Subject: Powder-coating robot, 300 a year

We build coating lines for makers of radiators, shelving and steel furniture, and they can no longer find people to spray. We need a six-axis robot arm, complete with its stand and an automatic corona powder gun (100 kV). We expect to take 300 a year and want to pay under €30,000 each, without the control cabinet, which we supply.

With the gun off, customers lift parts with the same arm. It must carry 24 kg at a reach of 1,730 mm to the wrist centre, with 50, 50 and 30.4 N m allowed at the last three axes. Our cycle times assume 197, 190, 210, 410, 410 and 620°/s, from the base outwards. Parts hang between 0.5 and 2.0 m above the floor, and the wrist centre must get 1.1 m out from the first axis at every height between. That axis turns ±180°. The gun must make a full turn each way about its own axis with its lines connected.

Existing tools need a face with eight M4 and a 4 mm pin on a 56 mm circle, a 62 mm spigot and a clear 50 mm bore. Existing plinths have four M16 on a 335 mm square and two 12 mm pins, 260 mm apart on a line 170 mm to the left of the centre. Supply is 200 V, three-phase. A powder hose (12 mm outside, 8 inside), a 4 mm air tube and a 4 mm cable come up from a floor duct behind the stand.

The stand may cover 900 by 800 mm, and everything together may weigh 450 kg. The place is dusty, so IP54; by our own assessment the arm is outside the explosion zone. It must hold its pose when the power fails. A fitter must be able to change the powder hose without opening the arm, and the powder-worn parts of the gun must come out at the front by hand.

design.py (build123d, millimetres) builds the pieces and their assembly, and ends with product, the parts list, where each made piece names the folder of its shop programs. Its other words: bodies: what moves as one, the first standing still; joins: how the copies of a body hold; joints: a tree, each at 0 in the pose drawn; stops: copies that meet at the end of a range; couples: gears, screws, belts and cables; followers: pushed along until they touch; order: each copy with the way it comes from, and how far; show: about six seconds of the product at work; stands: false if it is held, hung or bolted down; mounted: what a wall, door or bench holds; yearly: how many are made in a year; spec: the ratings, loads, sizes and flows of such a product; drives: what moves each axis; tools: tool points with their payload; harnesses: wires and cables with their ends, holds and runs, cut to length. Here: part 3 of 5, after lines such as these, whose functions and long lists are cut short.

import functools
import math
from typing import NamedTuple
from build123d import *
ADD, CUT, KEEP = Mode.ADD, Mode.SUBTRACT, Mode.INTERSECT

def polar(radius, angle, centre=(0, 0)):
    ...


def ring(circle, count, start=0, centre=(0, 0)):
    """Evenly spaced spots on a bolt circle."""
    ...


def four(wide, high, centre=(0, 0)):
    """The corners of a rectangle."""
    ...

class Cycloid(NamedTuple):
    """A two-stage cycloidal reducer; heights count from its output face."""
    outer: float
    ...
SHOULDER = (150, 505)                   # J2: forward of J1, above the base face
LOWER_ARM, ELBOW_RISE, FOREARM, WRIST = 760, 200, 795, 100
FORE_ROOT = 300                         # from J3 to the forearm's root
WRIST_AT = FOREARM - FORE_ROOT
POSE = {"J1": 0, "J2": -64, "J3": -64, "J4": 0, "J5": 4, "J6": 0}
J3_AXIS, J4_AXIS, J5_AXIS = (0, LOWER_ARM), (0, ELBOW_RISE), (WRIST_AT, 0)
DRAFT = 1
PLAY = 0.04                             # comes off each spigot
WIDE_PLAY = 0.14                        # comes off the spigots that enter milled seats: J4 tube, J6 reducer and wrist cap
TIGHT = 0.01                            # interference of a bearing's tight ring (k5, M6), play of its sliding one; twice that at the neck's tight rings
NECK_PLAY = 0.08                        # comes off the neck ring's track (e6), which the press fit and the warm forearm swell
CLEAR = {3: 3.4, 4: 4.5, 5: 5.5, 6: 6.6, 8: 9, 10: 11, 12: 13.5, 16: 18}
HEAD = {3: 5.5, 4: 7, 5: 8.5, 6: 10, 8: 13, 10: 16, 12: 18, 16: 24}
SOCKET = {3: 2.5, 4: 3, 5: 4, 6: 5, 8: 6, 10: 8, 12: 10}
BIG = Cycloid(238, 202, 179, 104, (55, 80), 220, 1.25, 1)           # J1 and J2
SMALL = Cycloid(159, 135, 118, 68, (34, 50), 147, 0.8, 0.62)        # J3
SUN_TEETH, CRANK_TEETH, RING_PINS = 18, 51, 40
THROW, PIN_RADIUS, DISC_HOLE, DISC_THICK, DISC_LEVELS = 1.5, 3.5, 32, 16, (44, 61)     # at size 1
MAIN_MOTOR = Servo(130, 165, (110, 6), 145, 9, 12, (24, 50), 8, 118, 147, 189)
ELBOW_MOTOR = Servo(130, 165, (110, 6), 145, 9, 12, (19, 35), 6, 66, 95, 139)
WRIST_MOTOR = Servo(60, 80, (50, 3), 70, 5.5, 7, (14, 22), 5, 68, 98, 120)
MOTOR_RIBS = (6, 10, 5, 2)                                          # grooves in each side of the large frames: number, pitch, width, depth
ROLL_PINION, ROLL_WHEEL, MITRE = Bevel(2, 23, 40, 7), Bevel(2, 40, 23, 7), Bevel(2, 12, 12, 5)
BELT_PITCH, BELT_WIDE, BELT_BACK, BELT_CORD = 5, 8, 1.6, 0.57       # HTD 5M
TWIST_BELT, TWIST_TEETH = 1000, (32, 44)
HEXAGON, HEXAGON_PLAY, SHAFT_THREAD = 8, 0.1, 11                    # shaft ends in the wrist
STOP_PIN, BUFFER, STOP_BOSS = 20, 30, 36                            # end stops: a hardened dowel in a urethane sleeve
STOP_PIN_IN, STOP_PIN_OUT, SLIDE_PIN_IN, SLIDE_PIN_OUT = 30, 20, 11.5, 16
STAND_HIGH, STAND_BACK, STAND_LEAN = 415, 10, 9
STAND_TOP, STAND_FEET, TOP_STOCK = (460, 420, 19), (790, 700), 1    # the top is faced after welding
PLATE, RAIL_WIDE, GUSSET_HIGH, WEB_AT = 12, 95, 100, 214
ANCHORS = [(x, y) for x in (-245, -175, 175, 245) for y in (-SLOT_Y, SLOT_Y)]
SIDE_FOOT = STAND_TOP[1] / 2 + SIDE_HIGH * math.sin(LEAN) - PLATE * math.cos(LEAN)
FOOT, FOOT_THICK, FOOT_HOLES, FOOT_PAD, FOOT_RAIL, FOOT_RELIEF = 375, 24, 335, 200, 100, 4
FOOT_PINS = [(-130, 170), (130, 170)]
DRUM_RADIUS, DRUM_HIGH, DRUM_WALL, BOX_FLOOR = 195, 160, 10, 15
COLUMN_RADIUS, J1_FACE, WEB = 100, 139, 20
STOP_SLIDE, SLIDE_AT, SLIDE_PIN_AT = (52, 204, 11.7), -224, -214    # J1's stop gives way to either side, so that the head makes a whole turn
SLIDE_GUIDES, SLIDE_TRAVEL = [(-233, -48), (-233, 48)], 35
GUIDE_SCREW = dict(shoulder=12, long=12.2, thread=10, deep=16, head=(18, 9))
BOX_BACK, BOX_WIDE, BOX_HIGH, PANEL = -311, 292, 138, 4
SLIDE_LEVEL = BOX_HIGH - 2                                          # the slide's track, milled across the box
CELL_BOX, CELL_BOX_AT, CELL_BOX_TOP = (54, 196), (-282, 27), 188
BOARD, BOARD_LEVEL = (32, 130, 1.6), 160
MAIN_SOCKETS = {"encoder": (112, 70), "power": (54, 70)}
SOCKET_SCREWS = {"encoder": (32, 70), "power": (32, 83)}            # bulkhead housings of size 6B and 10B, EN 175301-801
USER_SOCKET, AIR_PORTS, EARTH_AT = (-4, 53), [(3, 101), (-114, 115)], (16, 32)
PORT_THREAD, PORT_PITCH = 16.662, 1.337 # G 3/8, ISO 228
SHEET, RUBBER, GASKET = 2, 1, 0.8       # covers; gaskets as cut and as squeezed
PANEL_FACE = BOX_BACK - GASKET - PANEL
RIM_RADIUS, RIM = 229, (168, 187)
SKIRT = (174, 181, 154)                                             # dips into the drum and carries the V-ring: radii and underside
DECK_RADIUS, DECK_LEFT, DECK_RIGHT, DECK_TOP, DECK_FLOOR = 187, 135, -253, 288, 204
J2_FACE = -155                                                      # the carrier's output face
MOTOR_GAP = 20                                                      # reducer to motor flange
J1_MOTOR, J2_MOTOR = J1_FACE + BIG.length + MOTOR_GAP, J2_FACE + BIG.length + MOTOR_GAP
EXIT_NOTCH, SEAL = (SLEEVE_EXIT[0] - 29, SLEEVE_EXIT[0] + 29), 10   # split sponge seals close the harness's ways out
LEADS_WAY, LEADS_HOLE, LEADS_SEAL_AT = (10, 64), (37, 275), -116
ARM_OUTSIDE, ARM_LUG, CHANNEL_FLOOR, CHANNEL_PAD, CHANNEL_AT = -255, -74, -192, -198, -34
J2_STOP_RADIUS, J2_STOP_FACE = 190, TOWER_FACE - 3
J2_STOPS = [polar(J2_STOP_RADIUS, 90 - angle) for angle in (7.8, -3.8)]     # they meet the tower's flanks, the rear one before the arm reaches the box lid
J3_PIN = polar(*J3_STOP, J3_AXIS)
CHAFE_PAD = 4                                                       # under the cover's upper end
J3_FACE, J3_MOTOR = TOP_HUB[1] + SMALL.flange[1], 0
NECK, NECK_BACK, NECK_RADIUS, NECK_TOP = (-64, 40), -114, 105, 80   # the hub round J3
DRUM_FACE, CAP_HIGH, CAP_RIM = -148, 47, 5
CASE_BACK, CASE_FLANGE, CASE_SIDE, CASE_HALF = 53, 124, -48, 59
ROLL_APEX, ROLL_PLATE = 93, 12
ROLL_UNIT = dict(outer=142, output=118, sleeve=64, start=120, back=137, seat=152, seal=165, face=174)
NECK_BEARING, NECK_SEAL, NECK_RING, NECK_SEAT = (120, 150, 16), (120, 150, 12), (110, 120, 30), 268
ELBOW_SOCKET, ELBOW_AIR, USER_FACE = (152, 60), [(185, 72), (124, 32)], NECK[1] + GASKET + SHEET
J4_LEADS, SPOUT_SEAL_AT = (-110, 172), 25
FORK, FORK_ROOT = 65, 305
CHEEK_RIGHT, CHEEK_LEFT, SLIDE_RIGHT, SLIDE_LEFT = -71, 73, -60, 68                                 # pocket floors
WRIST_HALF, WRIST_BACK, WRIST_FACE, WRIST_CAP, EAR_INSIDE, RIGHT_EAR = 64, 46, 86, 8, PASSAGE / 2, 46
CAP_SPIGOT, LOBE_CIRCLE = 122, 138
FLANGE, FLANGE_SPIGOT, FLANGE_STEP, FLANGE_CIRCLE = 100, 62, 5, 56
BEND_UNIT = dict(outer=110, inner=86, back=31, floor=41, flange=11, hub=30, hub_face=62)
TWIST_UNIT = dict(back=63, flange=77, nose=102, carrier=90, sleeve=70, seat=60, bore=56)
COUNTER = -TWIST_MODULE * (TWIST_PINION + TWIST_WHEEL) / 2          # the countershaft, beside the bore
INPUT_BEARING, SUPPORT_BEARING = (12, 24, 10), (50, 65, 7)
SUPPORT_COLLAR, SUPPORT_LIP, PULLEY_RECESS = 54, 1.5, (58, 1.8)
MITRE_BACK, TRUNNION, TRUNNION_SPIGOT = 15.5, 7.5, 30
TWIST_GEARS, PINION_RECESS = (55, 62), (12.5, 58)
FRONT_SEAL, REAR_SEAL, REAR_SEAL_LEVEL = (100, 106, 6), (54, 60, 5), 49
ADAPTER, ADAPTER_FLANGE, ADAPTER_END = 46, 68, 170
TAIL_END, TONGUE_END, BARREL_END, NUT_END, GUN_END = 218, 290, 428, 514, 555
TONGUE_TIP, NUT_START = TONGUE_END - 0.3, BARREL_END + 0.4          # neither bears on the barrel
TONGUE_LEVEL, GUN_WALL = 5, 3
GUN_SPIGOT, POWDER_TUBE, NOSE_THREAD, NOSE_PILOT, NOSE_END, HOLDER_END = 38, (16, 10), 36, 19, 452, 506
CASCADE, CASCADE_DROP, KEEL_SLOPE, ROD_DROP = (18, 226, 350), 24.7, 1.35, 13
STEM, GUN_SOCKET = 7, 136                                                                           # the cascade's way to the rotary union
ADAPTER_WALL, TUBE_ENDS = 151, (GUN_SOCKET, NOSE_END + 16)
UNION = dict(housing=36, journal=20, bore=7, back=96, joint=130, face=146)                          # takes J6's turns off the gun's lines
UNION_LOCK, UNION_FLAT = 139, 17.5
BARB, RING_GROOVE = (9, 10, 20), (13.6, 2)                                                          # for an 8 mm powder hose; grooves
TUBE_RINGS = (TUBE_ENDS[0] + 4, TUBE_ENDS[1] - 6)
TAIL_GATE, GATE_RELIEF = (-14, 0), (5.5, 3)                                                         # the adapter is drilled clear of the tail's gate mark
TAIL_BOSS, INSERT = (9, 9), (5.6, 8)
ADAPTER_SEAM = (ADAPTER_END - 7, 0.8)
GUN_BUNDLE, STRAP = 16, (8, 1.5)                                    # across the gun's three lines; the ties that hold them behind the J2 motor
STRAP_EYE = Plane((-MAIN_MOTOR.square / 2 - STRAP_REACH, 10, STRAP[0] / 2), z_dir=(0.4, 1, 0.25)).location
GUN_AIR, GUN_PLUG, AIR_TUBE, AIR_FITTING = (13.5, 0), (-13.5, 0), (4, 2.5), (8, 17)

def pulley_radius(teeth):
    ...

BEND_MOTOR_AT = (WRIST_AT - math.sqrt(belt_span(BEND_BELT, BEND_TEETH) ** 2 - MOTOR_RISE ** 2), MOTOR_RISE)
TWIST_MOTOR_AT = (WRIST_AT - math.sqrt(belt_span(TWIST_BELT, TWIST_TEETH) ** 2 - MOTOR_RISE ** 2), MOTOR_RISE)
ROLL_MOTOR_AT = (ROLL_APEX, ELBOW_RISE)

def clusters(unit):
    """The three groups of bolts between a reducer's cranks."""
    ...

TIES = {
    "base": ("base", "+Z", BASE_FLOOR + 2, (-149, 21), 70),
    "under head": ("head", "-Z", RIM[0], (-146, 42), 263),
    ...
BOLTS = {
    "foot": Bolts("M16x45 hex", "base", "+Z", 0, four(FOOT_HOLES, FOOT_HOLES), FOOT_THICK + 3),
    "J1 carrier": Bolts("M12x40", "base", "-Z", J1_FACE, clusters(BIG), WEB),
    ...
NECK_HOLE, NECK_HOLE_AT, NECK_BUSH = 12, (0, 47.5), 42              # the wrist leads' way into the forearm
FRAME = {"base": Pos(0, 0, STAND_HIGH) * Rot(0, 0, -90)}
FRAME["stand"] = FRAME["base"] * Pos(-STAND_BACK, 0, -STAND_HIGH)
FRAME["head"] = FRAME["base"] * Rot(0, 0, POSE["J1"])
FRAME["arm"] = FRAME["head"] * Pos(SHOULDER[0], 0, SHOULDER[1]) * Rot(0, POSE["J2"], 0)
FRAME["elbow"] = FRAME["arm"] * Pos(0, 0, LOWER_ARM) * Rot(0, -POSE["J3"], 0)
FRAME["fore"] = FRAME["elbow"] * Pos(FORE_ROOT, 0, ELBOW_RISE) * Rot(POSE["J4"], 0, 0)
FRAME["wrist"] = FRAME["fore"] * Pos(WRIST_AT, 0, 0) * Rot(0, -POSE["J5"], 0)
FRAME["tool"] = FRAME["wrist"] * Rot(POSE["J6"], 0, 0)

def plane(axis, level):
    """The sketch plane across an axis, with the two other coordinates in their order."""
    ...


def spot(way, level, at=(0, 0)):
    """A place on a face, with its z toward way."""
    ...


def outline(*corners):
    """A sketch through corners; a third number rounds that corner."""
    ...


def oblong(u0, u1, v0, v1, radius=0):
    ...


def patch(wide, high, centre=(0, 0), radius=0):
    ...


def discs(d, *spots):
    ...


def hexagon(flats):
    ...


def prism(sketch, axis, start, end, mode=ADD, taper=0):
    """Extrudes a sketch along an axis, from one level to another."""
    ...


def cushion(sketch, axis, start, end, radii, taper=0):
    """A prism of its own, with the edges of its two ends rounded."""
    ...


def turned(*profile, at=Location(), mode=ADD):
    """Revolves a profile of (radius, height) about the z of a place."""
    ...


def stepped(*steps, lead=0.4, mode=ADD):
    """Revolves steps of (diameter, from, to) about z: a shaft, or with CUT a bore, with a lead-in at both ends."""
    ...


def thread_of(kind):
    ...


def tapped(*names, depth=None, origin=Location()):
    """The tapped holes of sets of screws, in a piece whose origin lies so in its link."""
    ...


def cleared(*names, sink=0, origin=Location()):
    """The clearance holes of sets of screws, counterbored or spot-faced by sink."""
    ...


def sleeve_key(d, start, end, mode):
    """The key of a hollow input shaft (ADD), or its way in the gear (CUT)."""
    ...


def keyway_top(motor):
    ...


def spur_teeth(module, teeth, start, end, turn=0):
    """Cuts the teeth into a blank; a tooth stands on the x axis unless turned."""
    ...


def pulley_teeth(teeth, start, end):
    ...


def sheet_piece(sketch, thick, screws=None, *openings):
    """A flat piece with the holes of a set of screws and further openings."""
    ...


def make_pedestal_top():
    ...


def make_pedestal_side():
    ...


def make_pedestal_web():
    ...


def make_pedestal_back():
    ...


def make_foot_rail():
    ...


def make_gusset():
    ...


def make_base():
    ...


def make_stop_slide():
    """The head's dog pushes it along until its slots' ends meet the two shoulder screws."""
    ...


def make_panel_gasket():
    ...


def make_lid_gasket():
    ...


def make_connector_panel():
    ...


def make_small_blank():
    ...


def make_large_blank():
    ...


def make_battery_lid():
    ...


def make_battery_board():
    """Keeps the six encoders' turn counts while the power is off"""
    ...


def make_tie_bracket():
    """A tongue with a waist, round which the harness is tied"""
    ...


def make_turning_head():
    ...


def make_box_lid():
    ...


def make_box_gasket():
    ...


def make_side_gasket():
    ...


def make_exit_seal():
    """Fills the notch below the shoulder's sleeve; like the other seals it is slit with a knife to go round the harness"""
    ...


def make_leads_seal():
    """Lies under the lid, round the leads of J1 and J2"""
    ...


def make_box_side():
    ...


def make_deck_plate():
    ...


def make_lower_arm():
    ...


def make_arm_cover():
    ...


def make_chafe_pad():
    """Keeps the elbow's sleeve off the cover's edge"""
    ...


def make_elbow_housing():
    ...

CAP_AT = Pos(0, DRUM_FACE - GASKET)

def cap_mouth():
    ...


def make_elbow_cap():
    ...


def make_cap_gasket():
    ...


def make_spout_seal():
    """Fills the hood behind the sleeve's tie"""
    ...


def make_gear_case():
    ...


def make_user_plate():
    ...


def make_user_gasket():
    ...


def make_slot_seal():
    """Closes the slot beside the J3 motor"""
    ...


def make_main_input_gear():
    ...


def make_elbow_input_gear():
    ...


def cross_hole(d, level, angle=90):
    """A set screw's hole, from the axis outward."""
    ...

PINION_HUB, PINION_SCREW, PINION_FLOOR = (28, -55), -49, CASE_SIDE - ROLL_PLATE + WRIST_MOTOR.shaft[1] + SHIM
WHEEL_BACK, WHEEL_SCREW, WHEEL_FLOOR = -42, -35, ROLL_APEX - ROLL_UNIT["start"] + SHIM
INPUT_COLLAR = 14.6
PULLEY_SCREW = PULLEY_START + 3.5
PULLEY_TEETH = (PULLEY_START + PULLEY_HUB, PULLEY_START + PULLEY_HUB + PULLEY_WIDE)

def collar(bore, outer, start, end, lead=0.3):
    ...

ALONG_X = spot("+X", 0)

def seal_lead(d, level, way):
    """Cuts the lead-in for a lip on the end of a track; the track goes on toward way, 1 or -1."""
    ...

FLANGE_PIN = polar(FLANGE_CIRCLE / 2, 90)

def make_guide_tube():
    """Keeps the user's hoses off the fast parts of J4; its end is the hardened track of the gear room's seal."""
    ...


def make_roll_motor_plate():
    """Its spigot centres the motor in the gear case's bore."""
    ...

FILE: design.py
def make_twist_pulley():
    (start, end), d = (z - SLIDE_RIGHT for z in PULLEY_TEETH), 2 * pulley_radius(TWIST_TEETH[1])
    with BuildPart() as part:
        stepped((INPUT_COLLAR, MITRE_BACK - COUNTER + INPUT_BEARING[2], start), (d, start, end), (d + 4, end, end + 1), lead=0.3)
        prism(discs(16), "Z", 0.5 - BOLTS["J6 pulley"].level, end + 1, CUT)
        prism(discs(PULLEY_RECESS[0]) - discs(INPUT_COLLAR), "Z", start, start + PULLEY_RECESS[1], CUT)
        prism(hexagon(HEXAGON), "Z", 0, end, CUT)
        pulley_teeth(TWIST_TEETH[1], start, end)
    return part.part


def make_trunnion():
    """Carries the input mitre inside itself. Its lip clamps the support bearing's inner ring against a shim on the wrist's ear."""
    start, end = MITRE_BACK - COUNTER, WRIST_HALF + TRUNNION
    with BuildPart() as part:
        stepped((TRUNNION_SPIGOT - PLAY, start, WRIST_HALF), (SUPPORT_BEARING[0] + TIGHT, WRIST_HALF, end), (SUPPORT_COLLAR, end, end + SUPPORT_LIP))
        stepped((INPUT_BEARING[1] - TIGHT, start, end), (21, end, end + SUPPORT_LIP), lead=0.3, mode=CUT)
        cleared("trunnion", sink=7, origin=spot("-Y", 0))
    return part.part


# ======== Gun

GUN_ROWS = [  # x, half width, bottom, top, radius of the lower corners
    (ADAPTER_END, 23, -23, 23, 22.5), (196, 23, -30, 23, 16), (222, 23, -36, 23, 8), (248, 23, -37, 23, 7), (274, 23, -36, 23, 7), (300, 23, -35, 23, 8),
    (326, 22.5, -35, 22.5, 10), (352, 22.5, -34, 22.5, 13), (378, 22, -27, 22, 19), (403, 22, -22.5, 22, 21.5), (BARREL_END, 22, -22, 22, 21.5)]
TAIL_ROOM = [(ADAPTER_END + GUN_WALL, 19.5, -19.5, 19.5, 19), (196, 19.8, -26.8, 19.8, 13), (TAIL_END, 20.1, -32.4, 20.1, 6), (TONGUE_END + 20, 21, -34, 21, 6)]
BARREL_ROOM = [(TAIL_END - 20, 20.8, -34.4, 20.8, 6), (300, 19.8, -32, 19.8, 6), (352, 19.3, -30.8, 19.3, 10.5), (378, 19, -24, 19, 16),
               (403, 18.7, -19.4, 18.7, 18.2), (BARREL_END - GUN_WALL, 18.4, -18.8, 18.4, 17.9)]


def gun_loft(rows, ruled=False):
    """Round above, with a keel below that gives the mould its draft."""
    with BuildPart() as part:
        loft([plane("X", x) * outline((-half, low + 0.6, r), (0, low), (half, low + 0.6, r), (half, top, half - 0.5), (-half, top, half - 0.5))
              for x, half, low, top, r in rows], ruled=ruled)
    return part.part


def tail_outline(end):
    return outline((ADAPTER_END - 1, -50), (TAIL_END, -50), (TAIL_END, TONGUE_LEVEL), (end, TONGUE_LEVEL + 2), (end, 40), (ADAPTER_END - 1, 40))


def gun_tabs(play):
    """Hollowed, this block leaves a tab on each side of the tail, which locates the barrel"""
    return cushion(patch(43 + 2 * play, 20 + 2 * play, (0, -12)), "X", TAIL_END - 1, TAIL_END + 5 + 3 * play, (0, 0), DRAFT)


def gun_skin(mode):
    """The tail's part of the outside (KEEP) or the barrel's (CUT)."""
    with BuildPart() as part:
        add(gun_loft(GUN_ROWS))
        prism(tail_outline(TONGUE_TIP if mode == KEEP else TONGUE_END), "Y", -30, 30, mode)
        if mode == KEEP:
            add(gun_tabs(0))
    return part.part


def barrel_room():
    """With the ways for the nose's pilot, resistor rod and rinsing air through the front wall"""
    with BuildPart() as part:
        add(gun_loft(BARREL_ROOM, True))
        fillet(part.faces().sort_by(Axis.X)[-1].edges(), GUN_WALL / 2)
        add(gun_tabs(0.15))
        prism(discs(NOSE_PILOT + 0.1) + discs(4.2, (0, -ROD_DROP), GUN_AIR), "X", BARREL_END - GUN_WALL, BARREL_END)
    return part.part


def groove(d, start, wide):
    add(collar(d, 100, start, start + wide, 0), mode=CUT)


def make_gun_adapter():
    shoulder = WRIST + BOLTS["adapter"].grip
    with BuildPart() as part:
        stepped((ADAPTER_FLANGE, WRIST - 4, shoulder), (ADAPTER, shoulder, ADAPTER_END))
        stepped((FLANGE_SPIGOT, WRIST - 4, WRIST), (GUN_SPIGOT, WRIST, UNION["face"]), (GUN_SPIGOT - 3, UNION["face"], ADAPTER_WALL),
                (POWDER_TUBE[0] + 0.1, ADAPTER_WALL, ADAPTER_END), mode=CUT)
        groove(ADAPTER - 1, *ADAPTER_SEAM)
        cleared("adapter", "gun", origin=ALONG_X)
        prism(discs(4.1, FLANGE_PIN), "Z", WRIST, shoulder, CUT)
        cross_hole(4, UNION_LOCK)
        prism(discs(AIR_TUBE[0], GUN_AIR) + discs(STEM, (0, -ROD_DROP)), "Z", ADAPTER_WALL, ADAPTER_END, CUT)
        prism(discs(GATE_RELIEF[0], TAIL_GATE), "Z", ADAPTER_END - GATE_RELIEF[1], ADAPTER_END, CUT)
    return part.part


def tail_room():
    """Leaves a rear wall with four bosses for inserts, and the ways for powder tube, stem and rinsing air"""
    spots = BOLTS["gun"].spots
    with BuildPart() as part:
        add(gun_loft(TAIL_ROOM, True))
        prism(discs(TAIL_BOSS[0], *spots), "X", ADAPTER_END, ADAPTER_END + TAIL_BOSS[1], CUT, DRAFT)
        for d, *at in ((INSERT[0], *spots), (POWDER_TUBE[0] + 0.4, (0, 0)), (STEM, (0, -ROD_DROP)), (AIR_TUBE[0] + 0.5, GUN_AIR)):
            prism(discs(d, *at), "X", ADAPTER_END + TAIL_BOSS[1], ADAPTER_END, taper=0.5)
    return part.part


def make_gun_tail():
    with BuildPart() as part:
        add(gun_skin(KEEP))
        add(tail_room(), mode=CUT)
    return part.part


def make_gun_barrel():
    with BuildPart() as part:
        add(gun_skin(CUT))
        add(barrel_room(), mode=CUT)
    return part.part


AIR_RECESS = (26, 2)


def make_gun_nose():
    """Carries the nut's thread, M36 x 2. Its recess leads the rinsing air to the holder, however that is turned"""
    with BuildPart() as part:
        stepped((NOSE_PILOT, BARREL_END - GUN_WALL, BARREL_END), (NOSE_THREAD, BARREL_END, NOSE_END), lead=0.3)
        stepped((POWDER_TUBE[0] + 0.1, BARREL_END - GUN_WALL, NOSE_END), lead=0.3, mode=CUT)
        prism(discs(4.2, (0, -ROD_DROP)) + discs(AIR_TUBE[0], GUN_AIR), "Z", BARREL_END, NOSE_END, CUT)
        prism(discs(AIR_RECESS[0]), "Z", NOSE_END - AIR_RECESS[1], NOSE_END, CUT)
    return part.part


def make_powder_tube():
    """A wear part that bears no load: it pulls out to the front on its two O-rings"""
    with BuildPart() as part:
        add(collar(POWDER_TUBE[1], POWDER_TUBE[0], *TUBE_ENDS, lead=0))
        for level in TUBE_RINGS:
            groove(RING_GROOVE[0], level, RING_GROOVE[1])
    return part.part


NOZZLE, NOZZLE_START, NOZZLE_SHOULDER, NOZZLE_SLOT = 23, HOLDER_END - 17, NUT_END - 12, (4, 14)
NUT_GRIP, NOZZLE_STEP = (40.6, NUT_END - 56), GUN_END - 22         # six shallow flats for the fingers


def make_nozzle_nut():
    with BuildPart() as part:
        turned((0, NUT_START), (22, NUT_START), (21, NUT_END - 14), (14.5, NUT_END - 4), (13.5, NUT_END), (0, NUT_END))
        prism(discs(50) - hexagon(NUT_GRIP[0]), "Z", NUT_GRIP[1], NUT_END, CUT)
        stepped((NOSE_THREAD, NUT_START, NOSE_END + 6), (33, NOSE_END + 6, NOZZLE_SHOULDER), (NOZZLE + 0.2, NOZZLE_SHOULDER, NUT_END), lead=0, mode=CUT)
    return part.part


def make_flat_nozzle():
    with BuildPart() as part:
        turned((0, NOZZLE_START), (15, NOZZLE_START), (15, NOZZLE_SHOULDER), (NOZZLE / 2, NOZZLE_SHOULDER), (NOZZLE / 2, NOZZLE_STEP),
               (NOZZLE / 2 - 0.5, NOZZLE_STEP + 1), (NOZZLE / 2 - 0.5, GUN_END - 6), (7, GUN_END), (0, GUN_END))
        stepped((17, NOZZLE_START, HOLDER_END + 1), (13, HOLDER_END + 1, GUN_END - 7), lead=0, mode=CUT)
        prism(patch(30, NOZZLE_SLOT[0]), "Z", GUN_END - NOZZLE_SLOT[1], GUN_END, CUT)
    return part.part


# ======== Bought units

def make_cascade():
    """The potted voltage multiplier lies on the barrel's keel; its resistor rod ends in a sprung pin, its stem in a plug for the rotary union"""
    with BuildPart() as part:
        extrude(Pos(CASCADE[1], 0, -CASCADE_DROP) * Rot(0, 90 - KEEL_SLOPE, 0) * discs(CASCADE[0]), CASCADE[2] - CASCADE[1])
        prism(discs(4, (0, -ROD_DROP)), "X", CASCADE[2] - 10, NOSE_END)
        prism(discs(STEM - 0.4, (0, -ROD_DROP)), "X", GUN_SOCKET, CASCADE[1] + 10)
    return part.part


def make_electrode_holder():
    """The nut presses its contact ring on the nose; the rinsing air passes through the web that carries the electrode"""
    with BuildPart() as part:
        stepped((32.7, NOSE_END, NOZZLE_START), (16.9, NOZZLE_START, HOLDER_END))
        turned((0, NOSE_END), (POWDER_TUBE[0] / 2 + 0.05, NOSE_END), (POWDER_TUBE[0] / 2 + 0.05, TUBE_ENDS[1] + 0.3), (POWDER_TUBE[1] / 2, TUBE_ENDS[1] + 0.3),
               (7, NOZZLE_START - 10), (7, HOLDER_END), (0, HOLDER_END), mode=CUT)
        prism(outline((0, NOZZLE_START - 12), (1.8, NOZZLE_START - 5), (1.8, HOLDER_END - 1), (-1.8, HOLDER_END - 1), (-1.8, NOZZLE_START - 5)), "X", -7.5, 7.5)
        prism(discs(2, (11.5, 0)), "Z", NOSE_END, NOZZLE_START - 2, CUT)
        prism(oblong(1.3, 13, -1.1, 1.1), "Z", NOZZLE_START - 3.4, NOZZLE_START - 1.2, CUT)
        prism(discs(2, (2.5, 0)), "Z", NOZZLE_START - 2, HOLDER_END, CUT)
        prism(discs(1.6), "Z", HOLDER_END - 2, GUN_END - 9)
    return part.part


def make_union_housing():
    """The still half of the rotary union, with hose tail, push-in air port and the torque arm that holds it to the wrist"""
    (shank, bead, long), back, joint, screw = BARB, UNION["back"], UNION["joint"], BOLTS["torque arm"]
    radius, foot, eye = UNION["housing"] / 2, screw.level - screw.grip, screw.spots[0][1]
    with BuildPart() as part:
        stepped((UNION["housing"], back, joint))
        turned((0, back - long), (shank / 2 - 0.5, back - long), (bead / 2, back - long + 4), (shank / 2, back - long + 6), (shank / 2, back), (0, back))
        prism(discs(AIR_FITTING[0], GUN_AIR), "Z", back, back - AIR_FITTING[1])
        prism(outline((radius - 2, back + 8), (radius - 2, back + 1), (radius + 2, back + 1), (radius + 2, foot, 3), (eye + 6, foot), (eye + 6, screw.level),
                      (eye - 6, screw.level), (eye - 6, foot + 2.5), (radius + 4.5, foot + 2.5), (radius + 4.5, back + 3), (radius - 0.5, back + 3), (radius - 0.5, back + 8)), "X", -6, 6)
        cleared("torque arm", origin=ALONG_X)
        stepped((UNION["bore"], back - long, back + 6), (UNION["journal"] + 2, back + 6, back + 10), (UNION["journal"], back + 10, joint), lead=0, mode=CUT)
        prism(discs(AIR_TUBE[1], GUN_AIR), "Z", back - AIR_FITTING[1], joint, CUT)
        add(collar(2 * GUN_AIR[0] - 3, 2 * GUN_AIR[0] + 3, joint - 3, joint, 0), mode=CUT)
    return part.part


def make_union_rotor():
    """The half that turns with the gun, held by a set screw on its flat; powder tube, air tube and cascade plug into its face"""
    back, joint, face, gap = UNION["back"], UNION["joint"], UNION["face"], PLAY / 2
    with BuildPart() as part:
        stepped((UNION["journal"] + 2 - PLAY, back + 6 + gap, back + 10 - gap), (UNION["journal"] - PLAY, back + 10 - gap, joint + gap), (GUN_SPIGOT - PLAY, joint + gap, face))
        prism(oblong(-20, 20, UNION_FLAT, 20), "Z", UNION_LOCK - 3, UNION_LOCK + 3, CUT)
        stepped((UNION["bore"], back, TUBE_ENDS[0]), (POWDER_TUBE[0] + 0.1, TUBE_ENDS[0], face), mode=CUT)
        prism(discs(AIR_TUBE[1], GUN_AIR), "Z", joint, face, CUT)
        prism(discs(AIR_TUBE[0] + 0.08, GUN_AIR) + discs(STEM - 0.4, (0, -ROD_DROP)), "Z", GUN_SOCKET, face, CUT)
    return part.part


def make_shoulder_screw(shoulder, long, thread, deep, head):
    """ISO 7379; the shoulder bears on z = 0."""
    with BuildPart() as part:
        stepped((thread, -deep, 0), (shoulder, 0, long), (head[0], long, long + head[1]))
        prism(hexagon(shoulder / 2), "Z", long + 0.45 * head[1], long + head[1], CUT)
    return part.part


def motor_section(motor):
    """The square frame, relieved at the corners for the screws."""
    with BuildSketch() as sketch:
        Rectangle(motor.square, motor.square)
        with Locations(*ring(motor.circle + 2 * motor.hole, 4, 45)):
            Circle(motor.hole * (2.6 if motor.square > 100 else 1.9), mode=CUT)
    return sketch.sketch


def motor_sockets(motor):
    """The mouths (x, z) of the power and the encoder socket."""
    if motor.square > 100:
        return (motor.square / 2 + 6, 14 - motor.brake), (52, 22 - motor.encoder)
    return (motor.square / 2 + 5, 12 - motor.brake), (motor.square / 2 + 5, 14 - motor.encoder)


def motor_socket(motor, which):
    x, z = motor_sockets(motor)[which]
    prism(patch(24 - 8 * which, 24 - 8 * which, (0, z), 4) if motor.square > 100 else patch(16, 12, (0, z), 2), "X", x - 10, x)

def make_stator(motor):
    """Frame, winding and both bearings; the flange face is z = 0 and the shaft points up."""
    front = -motor.flange - 8
    with BuildPart() as part:
        prism(patch(motor.square, motor.square) & discs(motor.corner), "Z", 0, -motor.flange)
        prism(discs(motor.hole, *ring(motor.circle, 4, 45)), "Z", 0, -motor.flange, CUT)
        prism(discs(motor.spigot[0] - PLAY), "Z", 0, motor.spigot[1])
        prism(motor_section(motor), "Z", -motor.flange, -motor.stator)
        stepped((motor.shaft[0] + 0.04, -motor.stator, 8 - motor.stator), (motor.square / 2 + 1, 8 - motor.stator, front),
                (motor.shaft[0] + 0.04, front, motor.spigot[1]), lead=0, mode=CUT)
        if motor.square > 100:
            count, pitch, wide, deep = MOTOR_RIBS
            with BuildSketch(mode=Mode.PRIVATE) as grooves:
                with PolarLocations(motor.square / 2, 4), GridLocations(0, pitch, 1, count):
                    Rectangle(2 * deep, wide)
            prism(grooves.sketch, "Z", front, -motor.stator, CUT)
    return part.part


def motor_shaft(motor, start):
    d, length = motor.shaft
    prism(discs(d - 0.02), "Z", start, length)
    prism(oblong(0, keyway_top(motor) - 0.3, 0.02 - motor.key / 2, motor.key / 2 - 0.02), "Z", motor.spigot[1] + 2, length - (6 if d > 14 else 2))


def make_rotor(motor, screw=0):
    """Shaft, magnets, brake disc and code disc."""
    front = -motor.flange - 8
    with BuildPart() as part:
        motor_shaft(motor, -motor.brake - 8)
        prism(discs(motor.square / 2), "Z", 8.05 - motor.stator, front - 0.05)
        prism(discs(0.6 * motor.square), "Z", -motor.stator - 1, -motor.stator - 5)
        prism(discs(0.45 * motor.square), "Z", -motor.brake - 6, -motor.brake - 8)
        if screw:
            prism(discs(screw), "Z", motor.shaft[1], motor.shaft[1] - 16, CUT)
    return part.part


def make_brake(motor):
    """Spring-applied, released by 24 V."""
    with BuildPart() as part:
        prism(motor_section(motor), "Z", -motor.stator, -motor.brake)
        motor_socket(motor, 0)
        stepped((motor.shaft[0] + 2, -motor.brake, -motor.stator - 5.3), (0.6 * motor.square + 2, -motor.stator - 5.3, -motor.stator), lead=0, mode=CUT)
    return part.part


def make_encoder(motor):
    with BuildPart() as part:
        if motor.square > 100:
            turned((0, -motor.brake), (47, -motor.brake), (47, 12 - motor.encoder, 3), (41, 12 - motor.encoder), (40, -motor.encoder, 6), (0, -motor.encoder))
        else:
            prism(motor_section(motor), "Z", -motor.brake, -motor.encoder)
        motor_socket(motor, 1)
        prism(discs(0.45 * motor.square + 6), "Z", -motor.brake, 5 - motor.encoder, CUT)
    return part.part


def rise(unit, height):
    """A height in the large reducer, as it is in this one."""
    return height * unit.length / BIG.length


def crank_spots(unit, start=90):
    return ring(unit.module * (SUN_TEETH + CRANK_TEETH), 3, start)


def make_reducer_case(unit, hole):
    """The pin ring with its flange and the groove for an O-ring."""
    bore = unit.output + 0.06
    with BuildPart() as part:
        stepped((unit.pilot - PLAY, 6, unit.flange[0]), (unit.outer, *unit.flange), (unit.pilot - PLAY, unit.flange[1], unit.length), lead=1)
        add(collar(unit.pilot - 3.2, unit.pilot + 1, unit.flange[1] + 4, unit.flange[1] + 6.8, 0), mode=CUT)
        prism(discs(bore), "Z", 0, unit.length, CUT)
        prism(discs(2 * PIN_RADIUS * unit.size, *ring(bore, RING_PINS)), "Z", rise(unit, 42) + 0.05, rise(unit, 79) - 0.05)
        prism(discs(hole, *ring(unit.circle, 16, 11.25)), "Z", *unit.flange, CUT)
    return part.part


def make_reducer_carrier(unit, screw):
    """Output flange, three posts and the rear flange"""
    with BuildPart() as part:
        stepped((unit.output - PLAY, 0, rise(unit, 42)), lead=0.5)
        stepped((unit.output - PLAY, rise(unit, 79), unit.length), lead=0.5)
        prism(discs((DISC_HOLE - 2 * THROW - 1) * unit.size, *crank_spots(unit, 30)), "Z", rise(unit, 41), rise(unit, 80))
        prism(discs(unit.module * (CRANK_TEETH + 3), *crank_spots(unit)) + discs(40 * unit.size), "Z", 0, rise(unit, 17), CUT)
        prism(discs(22 * unit.size + 0.06, *crank_spots(unit)) + discs(40 * unit.size), "Z", 0, unit.length, CUT)
        prism(discs(screw, *clusters(unit)), "Z", 0, 2 * screw, CUT)
    return part.part


def make_crankshaft(unit):
    """A spur wheel and two opposed eccentrics"""
    with BuildPart() as part:
        prism(discs(unit.module * (CRANK_TEETH + 2)), "Z", rise(unit, 4), rise(unit, 17) - 0.05)
        spur_teeth(unit.module, CRANK_TEETH, 0, rise(unit, 17), -90)
        prism(discs(22 * unit.size), "Z", rise(unit, 4), unit.length - 1)
        for level, side in zip(DISC_LEVELS, (1, -1)):
            prism(discs(DISC_HOLE * unit.size - 0.06, (side * THROW * unit.size, 0)), "Z", rise(unit, level), rise(unit, level + DISC_THICK))
    return part.part


def make_cycloid_disc(unit):
    """One lobe fewer than the ring has pins"""
    def rim(t):
        pin, crank = unit.output / 2 * complex(*polar(1, t)), THROW * unit.size * complex(*polar(1, RING_PINS * t))
        normal = pin - RING_PINS * crank
        point = pin - crank - normal / abs(normal) * (PIN_RADIUS * unit.size + 0.1)
        return (point.real, point.imag)

    lobe = 360 / (RING_PINS - 1)
    with BuildPart() as part:
        with BuildSketch():
            with BuildLine():
                for k in range(RING_PINS - 1):
                    for arc in ((-0.06, 0, 0.06), (0.06, 0.14, 0.24), (0.24, 0.5, 0.76), (0.76, 0.86, 0.94)):
                        ThreePointArc(*[rim(lobe * (k + t)) for t in arc])
            make_face()
            add(discs(DISC_HOLE * unit.size, *crank_spots(unit), *crank_spots(unit, 30)) + discs(43 * unit.size), mode=CUT)
        extrude(amount=rise(unit, DISC_THICK))
    return part.part


def make_o_ring(bore, cord=2):
    with BuildPart() as part:
        Torus(bore / 2 - 0.4 * cord, cord / 2)
    return part.part


def make_roll_spline():
    """The rigid ring of J4's strain-wave unit"""
    with BuildPart() as part:
        stepped((ROLL_UNIT["outer"] - PLAY, ROLL_UNIT["back"], ROLL_UNIT["seat"]), (ROLL_UNIT["output"], ROLL_UNIT["seat"], 161))
        stepped((ROLL_UNIT["sleeve"] + 0.04, ROLL_UNIT["back"], 141), (86.1, 141, 161), mode=CUT)
        cleared("J4 unit", origin=spot("+X", 0, J4_AXIS))
    return part.part


def make_roll_output():
    """Its flexible cup and output ring"""
    face = ROLL_UNIT["face"]
    with BuildPart() as part:
        stepped((86, 141.05, 161.05), (ROLL_UNIT["output"], 161.05, face), lead=0.3)
        stepped((83, 141.05, 162), (56, 162, ROLL_UNIT["seal"]), (REAR_SEAL[1], ROLL_UNIT["seal"], face - 2), (70, face - 2, face), lead=0.3, mode=CUT)
        tapped("J4 tube", depth=11, origin=spot("+X", -FORE_ROOT))
    return part.part


def make_roll_wave_generator():
    with BuildPart() as part:
        stepped((ROLL_UNIT["sleeve"] - 0.02, ROLL_UNIT["start"], 141.05), (82.9, 141.05, 152), (ROLL_UNIT["sleeve"], 152, 161.95))
        sleeve_key(ROLL_UNIT["sleeve"], ROLL_UNIT["start"] + 5, ROLL_APEX - WHEEL_BACK, ADD)
        prism(discs(56), "Z", 0, 200, CUT)
    return part.part


def make_bend_output():
    """The long flexible hat and outer ring of J5's strain-wave unit, open to the grease at its back"""
    back, floor = BEND_UNIT["back"], BEND_UNIT["floor"]
    with BuildPart() as part:
        stepped((BEND_UNIT["inner"], back, floor), (BEND_UNIT["outer"] - PLAY, floor, floor + BEND_UNIT["flange"]))
        prism(discs(BEND_UNIT["inner"] + 0.06) - discs(62), "Z", floor + 2, FORK, CUT)
        prism(discs(BEND_UNIT["inner"] - 6) - discs(62), "Z", back + 1, FORK, CUT)
        prism(discs(60), "Z", back, FORK, CUT)
        cleared("J5 unit", origin=spot("+Y", 0))
    return part.part


def make_bend_spline():
    start, origin = BEND_UNIT["floor"] + 2.05, spot("+Y", 0, J5_AXIS)
    with BuildPart() as part:
        stepped((BEND_UNIT["inner"], start, FORK))
        stepped((62.1, start, start + 9.1), (BEND_UNIT["hub"] + 0.06, start + 9.1, FORK), mode=CUT)
        tapped("J5 output", depth=10, origin=origin)
        prism(discs(5, *ring(70, 2, 90)), "Z", FORK - 5, FORK, CUT)
    return part.part


def make_bend_wave_generator():
    start, face = BEND_UNIT["floor"] + 2.05, BEND_UNIT["hub_face"]
    with BuildPart() as part:
        stepped((59.9, start, start + 9.05), (BEND_UNIT["hub"], start + 9.05, face))
        prism(discs(10), "Z", face - 3, face, CUT)
        tapped("J5 pulley", origin=spot("+Y", 0))
    return part.part


def make_twist_case():
    """The pin ring of J6's cycloidal unit, and the outer race of its crossed rollers"""
    with BuildPart() as part:
        stepped((CAP_SPIGOT - WIDE_PLAY, TWIST_UNIT["back"], TWIST_UNIT["flange"]), (TWIST_UNIT["nose"], TWIST_UNIT["flange"], WRIST_FACE - 0.5))
        prism(discs(TWIST_UNIT["carrier"] + 0.06), "Z", TWIST_UNIT["back"], WRIST_FACE, CUT)
        cleared("J6 unit", origin=ALONG_X)
    return part.part


def make_twist_carrier():
    """Its output, drawn in one with the two discs that it encloses"""
    with BuildPart() as part:
        add(collar(TWIST_UNIT["sleeve"], TWIST_UNIT["carrier"], TWIST_UNIT["back"] + 0.5, WRIST_FACE))
        cleared("J6 output", sink=7, origin=ALONG_X)
    return part.part


def make_twist_eccentric():
    """Its hollow input shaft, which runs in the carrier"""
    with BuildPart() as part:
        stepped((TWIST_UNIT["seat"] + 3 * TIGHT, *TWIST_GEARS), (TWIST_UNIT["seat"] + 6, TWIST_GEARS[1], TWIST_UNIT["back"]),
                (TWIST_UNIT["sleeve"] - 0.06, TWIST_UNIT["back"], WRIST_FACE - 3))
        sleeve_key(TWIST_UNIT["seat"], TWIST_GEARS[0] + 1, TWIST_GEARS[1], ADD)
        prism(discs(TWIST_UNIT["bore"]), "Z", TWIST_GEARS[0], WRIST_FACE, CUT)
    return part.part


def make_neck_ring():
    """A hardened and ground inner ring: the neck bearing slides on it, and the lip seal runs on it"""
    bore, d, wide = NECK_RING
    with BuildPart() as part:
        add(collar(bore, d - NECK_PLAY, 0, wide))
        seal_lead(d - NECK_PLAY, 0, 1)
    return part.part


def make_hose_strap():
    """One cable tie round the J2 motor's frame, and one through it and a spacer round the gun's lines"""
    def band(more):
        return patch(*[MAIN_MOTOR.square + 2 * more] * 2) & Rot(0, 0, 45) * patch(*[142.2 + 2 * more] * 2)

    with BuildPart() as part:
        extrude(band(STRAP[1]) - band(0), STRAP[0])
        prism(discs(STRAP[0] - 2, (STRAP_EYE.position.Y, STRAP[0] / 2)), "X", -MAIN_MOTOR.square / 2 - 1, STRAP_EYE.position.X)
        extrude(STRAP_EYE * discs(GUN_BUNDLE + 2 * STRAP[1]), STRAP[0] / 2, both=True)
        extrude(STRAP_EYE * discs(GUN_BUNDLE), 2 * STRAP[0], both=True, mode=CUT)
    return part.part


def make_v_ring():
    """315 inside and 10.5 wide when free; drawn as it sits, stretched on the head's skirt, with its lip bent back on the drum"""
    r = SKIRT[1] - 0.1
    with BuildPart() as part:
        turned((r, RIM[0]), (r + 6.5, RIM[0]), (r + 6.5, RIM[0] - 4.5), (r + 2.5, RIM[0] - 5), (r + 7, DRUM_HIGH + 0.5), (r + 6.5, DRUM_HIGH - 0.3), (r, RIM[0] - 5.5))
    return part.part


def make_bearing_ring(size, outer):
    """The row of balls is drawn as a rib on the outer ring, in the inner one's groove"""
    bore, d, wide = size
    middle, track = bore + 0.32 * (d - bore), bore + 0.26 * (d - bore)
    with BuildPart() as part:
        add(collar(middle + 0.1, d, 0, wide, 0.2) if outer else collar(bore, middle, 0, wide, 0.2))
        add(collar(track + 0.1 * outer, d - 1, wide / 3 + 0.03 * outer, 2 * wide / 3 - 0.03 * outer, 0), mode=ADD if outer else CUT)
    return part.part


def make_lip_seal(size):
    """Its rubber coat is 0.2 over the seat; the lip is drawn as it lies on the shaft."""
    bore, d, wide = size
    with BuildPart() as part:
        turned((d / 2 + 0.1, 0), (d / 2 + 0.1, wide), (bore / 2 + 0.4, wide), (bore / 2, 1.5), (bore / 2 + 0.2 * (d - bore) / 2, 0.5),
               (bore / 2 + 0.4 * (d - bore) / 2, wide - 1.5), (d / 2 - 1, wide - 1.5), (d / 2 - 1, 0))
    return part.part


def make_belt(motor_at, teeth):
    """An endless toothed belt, drawn without its teeth"""
    def hull(more):
        small, large = (pulley_radius(z) + more for z in teeth)
        heading = math.degrees(math.atan2(-motor_at[1], WRIST_AT - motor_at[0]))
        wrap = math.degrees(math.acos((small - large) / math.dist(motor_at, J5_AXIS)))
        with BuildSketch() as sketch:
            with BuildLine():
                ThreePointArc(*[polar(large, heading + a, J5_AXIS) for a in (-wrap, 0, wrap)])
                ThreePointArc(*[polar(small, heading + a, motor_at) for a in (wrap, 180, -wrap)])
                for a in (-wrap, wrap):
                    Line(polar(small, heading + a, motor_at), polar(large, heading + a, J5_AXIS))
            make_face()
        return sketch.sketch

    return sheet_piece(hull(BELT_BACK), BELT_WIDE, None, hull(0))


def make_main_socket(name):
    """A heavy-duty bulkhead socket; the panel's face is z = 0."""
    wide, long = SOCKET_SCREWS[name]
    with BuildPart() as part:
        prism(patch(wide + 11, long + 10, radius=4), "Z", 0, 5)
        prism(patch(wide + 4, long - 10, radius=6), "Z", 5, 22)
        prism(patch(wide + 2, long - 24, radius=3), "Z", 0, -14)
        prism(discs(CLEAR[3], *four(wide, long)), "Z", 0, 5, CUT)
    return part.part


def make_user_socket():
    """A round 17-pin socket."""
    with BuildPart() as part:
        stepped((27, -14, 0), (36, 0, 3), (31, 3, 10), (34, 10, 20))
    return part.part


def make_air_port():
    """A bulkhead union, G 3/8, with push-in fittings."""
    with BuildPart() as part:
        prism(hexagon(24), "Z", 0, 10)
        stepped((PORT_THREAD, -16, 0), (16, 0, 14))
        prism(discs(6), "Z", -16, 14, CUT)
    return part.part


def make_lock_nut(d):
    return sheet_piece(hexagon(round(d) + 5), 4, None, discs(d))


def make_screw(kind):
    """ISO 4762, or ISO 7380 (button) or ISO 4017 (hex); the head bears on z = 0."""
    d, length = thread_of(kind)
    with BuildPart() as part:
        prism(discs(d), "Z", 0, -length)
        if "hex" in kind:
            prism(hexagon(HEAD[d]), "Z", 0, 10)
        elif "button" in kind:
            turned((0, 0), (0.95 * d, 0), (0.95 * d, 0.1 * d), (0.4 * d, 0.55 * d), (0, 0.55 * d))
            prism(hexagon(SOCKET[d] - 0.5), "Z", 0.2 * d, d, CUT)
        else:
            prism(discs(HEAD[d]), "Z", 0, d)
            prism(hexagon(SOCKET[d]), "Z", 0.45 * d, d, CUT)
    return part.part


def make_anchor():
    """A sleeve anchor's head, washer and shank, down to the floor's face; it goes on 100 into the concrete"""
    with BuildPart() as part:
        stepped((16, -PLATE, 0), (36, 0, 4))
        prism(hexagon(HEAD[16]), "Z", 4, 17)
    return part.part


def make_rod(d, start, end):
    with BuildPart() as part:
        stepped((d, start, end), lead=0.3)
    return part.part


def make_diamond_pin(d, shank, long):
    """The second of two locating pins: its head bears on two narrow lands, and leaves play along x, toward the first"""
    with BuildPart() as part:
        stepped((d, 0, shank - 0.5), (d - 1, shank - 0.5, shank + 0.5), (d - 0.02, shank + 0.5, long), lead=0.3)
        prism(discs(2 * d) - outline((0.35 * d, 0), (0, 0.7 * d), (-0.35 * d, 0), (0, -0.7 * d)), "Z", shank, long, CUT)
    return part.part


# ======== Places

BASE, STAND, TURRET, ARM, ELBOW, FORE, HAND, TOOL = (FRAME[link] for link in ("base", "stand", "head", "arm", "elbow", "fore", "wrist", "tool"))
ON_J4, ON_J6, ON_TOOL = ELBOW * spot("+X", 0, J4_AXIS), HAND * ALONG_X, TOOL * ALONG_X
TO_LEFT, TO_RIGHT = HAND * spot("+Y", 0), HAND * spot("-Y", 0)
ON_COUNTER = HAND * spot("+X", 0, (COUNTER, 0))
SIDES = [STAND, STAND * Rot(0, 0, 180)]


def up(level):
    return Pos(0, 0, level)


def flat(link, axis, level):
    """The place of a flat piece whose underside lies at this level."""
    return link * plane(axis, level).location


class MainAxis(NamedTuple):
    """A main axis: its reducer, the carrier's place, and how far the case is turned against it."""
    unit: Cycloid
    carrier: Location
    turn: float

    def case(self):
        return self.carrier * Rot(0, 0, self.turn)

    def cranks(self):
        return [self.carrier * Pos(*at) * Rot(0, 0, RING_PINS * self.turn) for at in crank_spots(self.unit)]

    def discs(self):
        return [self.carrier * Pos(*polar(THROW * self.unit.size, RING_PINS * self.turn + half), rise(self.unit, level)) * Rot(0, 0, half)
                for level, half in zip(DISC_LEVELS, (0, 180))]

    def rotor(self):
        sun = self.carrier * Rot(0, 0, -RING_PINS * self.turn * CRANK_TEETH / SUN_TEETH)
        return sun * (up(BIG.length + MOTOR_GAP) * Rot(180, 0, 0) if self.unit is BIG else up(J3_FACE - J3_MOTOR))


MAIN = {"J1": MainAxis(BIG, BASE * up(J1_FACE), POSE["J1"]),
        "J2": MainAxis(BIG, ARM * spot("+Y", J2_FACE) * Rot(0, 0, 180), -POSE["J2"]),
        "J3": MainAxis(SMALL, ELBOW * spot("-Y", J3_FACE), -POSE["J3"])}
LARGE = [MAIN["J1"], MAIN["J2"]]
MOTORS = {"J1": (MAIN_MOTOR, TURRET * Rot(0, 0, 135) * spot("-Z", J1_MOTOR)),
          "J2": (MAIN_MOTOR, TURRET * spot("-Y", J2_MOTOR, SHOULDER) * Rot(0, 0, -90)),
          "J3": (ELBOW_MOTOR, ELBOW * spot("-Y", J3_MOTOR) * Rot(0, 0, 180)),
          "J4": (WRIST_MOTOR, ELBOW * spot("+Y", CASE_SIDE - ROLL_PLATE, ROLL_MOTOR_AT) * Rot(0, 0, 90)),
          "J5": (WRIST_MOTOR, FORE * spot("+Y", SLIDE_LEFT, BEND_MOTOR_AT)),
          "J6": (WRIST_MOTOR, FORE * spot("-Y", SLIDE_RIGHT, TWIST_MOTOR_AT) * Rot(0, 0, 180))}
MOTOR = {joint: place for joint, (_, place) in MOTORS.items()}
ROLL_PINION_PLACE = ELBOW * spot("+Y", 0, ROLL_MOTOR_AT)
ROLL_WHEEL_PLACE = ELBOW * spot("-X", ROLL_APEX, J4_AXIS) * Rot(0, 0, 180 / ROLL_WHEEL.teeth)
SET_SCREW = 5
SET_SCREWS = [place * up(level) * Rot(0, 0, angle) * Rot(0, 90, 0) * up(shaft / 2 - 0.01 + SET_SCREW) for place, level, angle, shaft in (
    (ROLL_PINION_PLACE, PINION_SCREW, 90, WRIST_MOTOR.shaft[0]), (ROLL_WHEEL_PLACE, WHEEL_SCREW, 90, ROLL_UNIT["sleeve"]),
    (ROLL_WHEEL_PLACE, WHEEL_SCREW, 270, ROLL_UNIT["sleeve"]), (MOTOR["J5"], PULLEY_SCREW, 90, WRIST_MOTOR.shaft[0]),
    (MOTOR["J6"], PULLEY_SCREW, 90, WRIST_MOTOR.shaft[0]), (ON_TOOL, UNION_LOCK, 90, 2 * UNION_FLAT))]
USER_PLACES = [(BASE * spot("-X", PANEL_FACE, USER_SOCKET), PANEL), (ELBOW * spot("+Y", USER_FACE, ELBOW_SOCKET), SHEET)]
AIR_PLACES = [*[(BASE * spot("-X", PANEL_FACE, at), PANEL) for at in AIR_PORTS], *[(ELBOW * spot("+Y", USER_FACE, at), SHEET) for at in ELBOW_AIR]]
TIE_PLACES = {name: FRAME[link] * plane(way, level).location * Pos(*at) * Rot(0, 0, heading) * Rot(0 if way in ("+Z", "-Y") else 180, 0, 0)
              for name, (link, way, level, at, heading) in TIES.items()}
INPUT_PLACE = TO_RIGHT * up(MITRE_BACK - COUNTER)
SUPPORT_PLACE = TO_RIGHT * up(WRIST_HALF + TRUNNION - SUPPORT_BEARING[2])
STOP_PLACES = [*[ARM * spot("+Y", J2_STOP_FACE, at) for at in J2_STOPS], ARM * spot("+Y", ARM_LUG, J3_PIN)]
SLIDE_PIN_PLACE = BASE * Pos(SLIDE_PIN_AT, 0, SLIDE_LEVEL + STOP_SLIDE[2])
STRAP_PLACE = TURRET * spot("+Y", J2_MOTOR + MAIN_MOTOR.stator - 6, SHOULDER)


def copies(piece, *places):
    return [place * piece for place in places]


def heads(*names):
    """Where the heads of these sets of screws bear."""
    return [FRAME[b.link] * spot(b.way, b.level, at) * up(b.grip) for b in map(BOLTS.get, names) for at in b.spots]


def screws(kind):
    return copies(make_screw(kind), *heads(*[name for name in BOLTS if BOLTS[name].kind == kind]))


if __name__ == "__main__":
    assembly = Compound(children=[
        *copies(make_foot_rail(), *[side * Pos(0, (STAND_FEET[1] - RAIL_WIDE) / 2) for side in SIDES]),  # Foot rail
        *copies(make_pedestal_side(), *[side * Pos(0, SIDE_FOOT, PLATE) * Rot(90 + STAND_LEAN, 0, 0) * up(-PLATE) for side in SIDES]),  # Pedestal side
        flat(SIDES[0] * up(PLATE), "X", WEB_AT) * make_pedestal_web(),  # Pedestal web-1
        flat(SIDES[1] * up(PLATE), "X", WEB_AT) * make_pedestal_back(),  # Pedestal back-1
        *copies(make_gusset(), *[flat(side * Pos(k * (STAND_FEET[0] - PLATE) / 2, STAND_FEET[1] / 2, PLATE), "X", -PLATE / 2) for side in SIDES for k in (-1, 0, 1)]),  # Gusset
        STAND * up(STAND_HIGH - STAND_TOP[2]) * make_pedestal_top(),  # Pedestal top-1
        *copies(make_anchor(), *[STAND * Pos(*at, PLATE) for at in ANCHORS]),  # Anchor
        BASE * make_base(),  # Base-1
        *copies(collar(17, 30, 0, 3, 0), *[BASE * Pos(*at, FOOT_THICK) for at in BOLTS["foot"].spots]),  # Foot washer
        BASE * Pos(*FOOT_PINS[0], -15) * make_rod(12, 0, 30),  # Foot pin-1
        BASE * Pos(*FOOT_PINS[1], -15) * make_diamond_pin(12, 15, 30),  # Foot diamond pin-1
        flat(BASE, "X", BOX_BACK - GASKET) * make_panel_gasket(),  # Panel gasket-1
        flat(BASE, "X", PANEL_FACE) * make_connector_panel(),  # Connector panel-1
        *copies(collar(4.3, 8, -1, 0, 0), *heads("earth", "base earth")),  # Earth lock washer
        *copies(collar(8.4, 15, -1, 0, 0), *heads("stand earth")),  # Earth bolt lock washer
        flat(BASE, "X", PANEL_FACE - SHEET) * make_small_blank(),  # Small blank-1
        flat(BASE, "X", PANEL_FACE - SHEET) * make_large_blank(),  # Large blank-1
        BASE * spot("-X", PANEL_FACE, MAIN_SOCKETS["encoder"]) * make_main_socket("encoder"),  # Encoder socket-1
        BASE * spot("-X", PANEL_FACE, MAIN_SOCKETS["power"]) * make_main_socket("power"),  # Power socket-1
        *copies(make_user_socket(), *[place for place, _ in USER_PLACES]),  # User socket
        *copies(make_lock_nut(27), *[place * up(-thick - 4) for place, thick in USER_PLACES]),  # Socket nut
        *copies(make_air_port(), *[place for place, _ in AIR_PLACES]),  # Air port
        *copies(make_lock_nut(PORT_THREAD), *[place * up(-thick - 4) for place, thick in AIR_PLACES]),  # Port nut
        BASE * Pos(*CELL_BOX_AT, BOARD_LEVEL) * make_battery_board(),  # Battery board-1
        BASE * up(CELL_BOX_TOP) * make_lid_gasket(),  # Lid gasket-1
        BASE * up(CELL_BOX_TOP + GASKET) * make_battery_lid(),  # Battery lid-1
        *copies(make_tie_bracket(), *TIE_PLACES.values()),  # Tie bracket
        BASE * up(SLIDE_LEVEL) * make_stop_slide(),  # Stop slide-1
        *copies(make_shoulder_screw(**GUIDE_SCREW), *[BASE * Pos(*at, SLIDE_LEVEL) for at in SLIDE_GUIDES]),  # Guide screw
        SLIDE_PIN_PLACE * make_rod(STOP_PIN, -SLIDE_PIN_IN, SLIDE_PIN_OUT + 0.5),  # Slide pin-1
        SLIDE_PIN_PLACE * collar(STOP_PIN - 0.4, BUFFER - 4, 0, SLIDE_PIN_OUT),  # Slide buffer-1
        TURRET * make_v_ring(),  # V-ring-1
        TURRET * make_turning_head(),  # Turning head-1
        TURRET * up(DECK_TOP) * make_box_gasket(),  # Box gasket-1
        TURRET * up(DECK_TOP + GASKET) * make_box_lid(),  # Box lid-1
        flat(TURRET, "Y", DECK_RIGHT) * make_side_gasket(),  # Side gasket-1
        flat(TURRET, "Y", DECK_RIGHT - GASKET) * make_box_side(),  # Box side-1
        TURRET * up(DECK_TOP - 4 - SEAL) * make_exit_seal(),  # Exit seal-1
        flat(TURRET, "X", LEADS_SEAL_AT) * make_leads_seal(),  # Leads seal-1
        flat(TURRET, "Y", DECK_LEFT + SHEET) * make_deck_plate(),  # Deck plate-1
        *copies(make_reducer_case(BIG, CLEAR[10]), *[axis.case() for axis in LARGE]),  # Main reducer case
        *copies(make_reducer_carrier(BIG, 12), *[axis.carrier for axis in LARGE]),  # Main reducer carrier
        *copies(make_crankshaft(BIG), *[place for axis in LARGE for place in axis.cranks()]),  # Main crankshaft
        *copies(make_cycloid_disc(BIG), *[place for axis in LARGE for place in axis.discs()]),  # Main cycloid disc
        *copies(make_o_ring(BIG.pilot), *[axis.case() * up(BIG.flange[1] + 5.4) for axis in LARGE]),  # Main O-ring
        *copies(make_stator(MAIN_MOTOR), MOTOR["J1"], MOTOR["J2"]),  # Main stator
        *copies(make_brake(MAIN_MOTOR), MOTOR["J1"], MOTOR["J2"]),  # Main brake
        *copies(make_encoder(MAIN_MOTOR), MOTOR["J1"], MOTOR["J2"]),  # Main encoder
        *copies(make_rotor(MAIN_MOTOR, 6), *[axis.rotor() for axis in LARGE]),  # Main rotor
        *copies(make_main_input_gear(), *[axis.rotor() for axis in LARGE]),  # Main input gear
        STRAP_PLACE * make_hose_strap(),  # Hose strap-1
        ARM * make_lower_arm(),  # Lower arm-1
        flat(ARM, "Y", ARM_OUTSIDE) * make_arm_cover(),  # Arm cover-1
        flat(ARM, "Y", ARM_OUTSIDE + CHAFE_PAD) * make_chafe_pad(),  # Chafe pad-1
        *copies(make_rod(STOP_PIN, -STOP_PIN_IN, STOP_PIN_OUT), *STOP_PLACES),  # Stop pin
        *copies(collar(STOP_PIN - 0.4, BUFFER, 0, STOP_PIN_OUT), *STOP_PLACES),  # Stop buffer
        MAIN["J3"].case() * make_reducer_case(SMALL, 6),  # Elbow reducer case-1
        MAIN["J3"].carrier * make_reducer_carrier(SMALL, 8),  # Elbow reducer carrier-1
        *copies(make_crankshaft(SMALL), *MAIN["J3"].cranks()),  # Elbow crankshaft
        *copies(make_cycloid_disc(SMALL), *MAIN["J3"].discs()),  # Elbow cycloid disc
        MAIN["J3"].case() * up(SMALL.flange[1] + 5.4) * make_o_ring(SMALL.pilot),  # Elbow O-ring-1
        MOTOR["J3"] * make_stator(ELBOW_MOTOR),  # Elbow stator-1
        MOTOR["J3"] * make_brake(ELBOW_MOTOR),  # Elbow brake-1
        MOTOR["J3"] * make_encoder(ELBOW_MOTOR),  # Elbow encoder-1
        MAIN["J3"].rotor() * make_rotor(ELBOW_MOTOR, 4),  # Elbow rotor-1
        MAIN["J3"].rotor() * make_elbow_input_gear(),  # Elbow input gear-1
        ELBOW * make_elbow_housing(),  # Elbow housing-1
        flat(ELBOW, "Y", DRUM_FACE) * make_cap_gasket(),  # Cap gasket-1
        ELBOW * CAP_AT * make_elbow_cap(),  # Elbow cap-1
        ELBOW * CAP_AT * cap_mouth().offset(SPOUT_SEAL_AT).location * make_spout_seal(),  # Spout seal-1
        flat(ELBOW, "Y", NECK[1] - 2) * make_slot_seal(),  # Slot seal-1
        ELBOW * spot("+X", 142, J4_LEADS) * collar(7.5, NECK_HOLE + 0.4, 0, 14),  # Drum bush-1
        flat(ELBOW, "Y", NECK[1] + GASKET) * make_user_gasket(),  # User gasket-1
        flat(ELBOW, "Y", USER_FACE) * make_user_plate(),  # User plate-1
        ELBOW * up(ELBOW_RISE) * make_gear_case(),  # Gear case-1
        ON_J4 * make_guide_tube(),  # Guide tube-1
        flat(ELBOW, "Y", CASE_SIDE) * make_roll_motor_plate(),  # Roll motor plate-1
        *copies(make_stator(WRIST_MOTOR), MOTOR["J4"], MOTOR["J5"], MOTOR["J6"]),  # Wrist stator
        *copies(make_brake(WRIST_MOTOR), MOTOR["J4"], MOTOR["J5"], MOTOR["J6"]),  # Wrist brake
        *copies(make_encoder(WRIST_MOTOR), MOTOR["J4"], MOTOR["J5"], MOTOR["J6"]),  # Wrist encoder
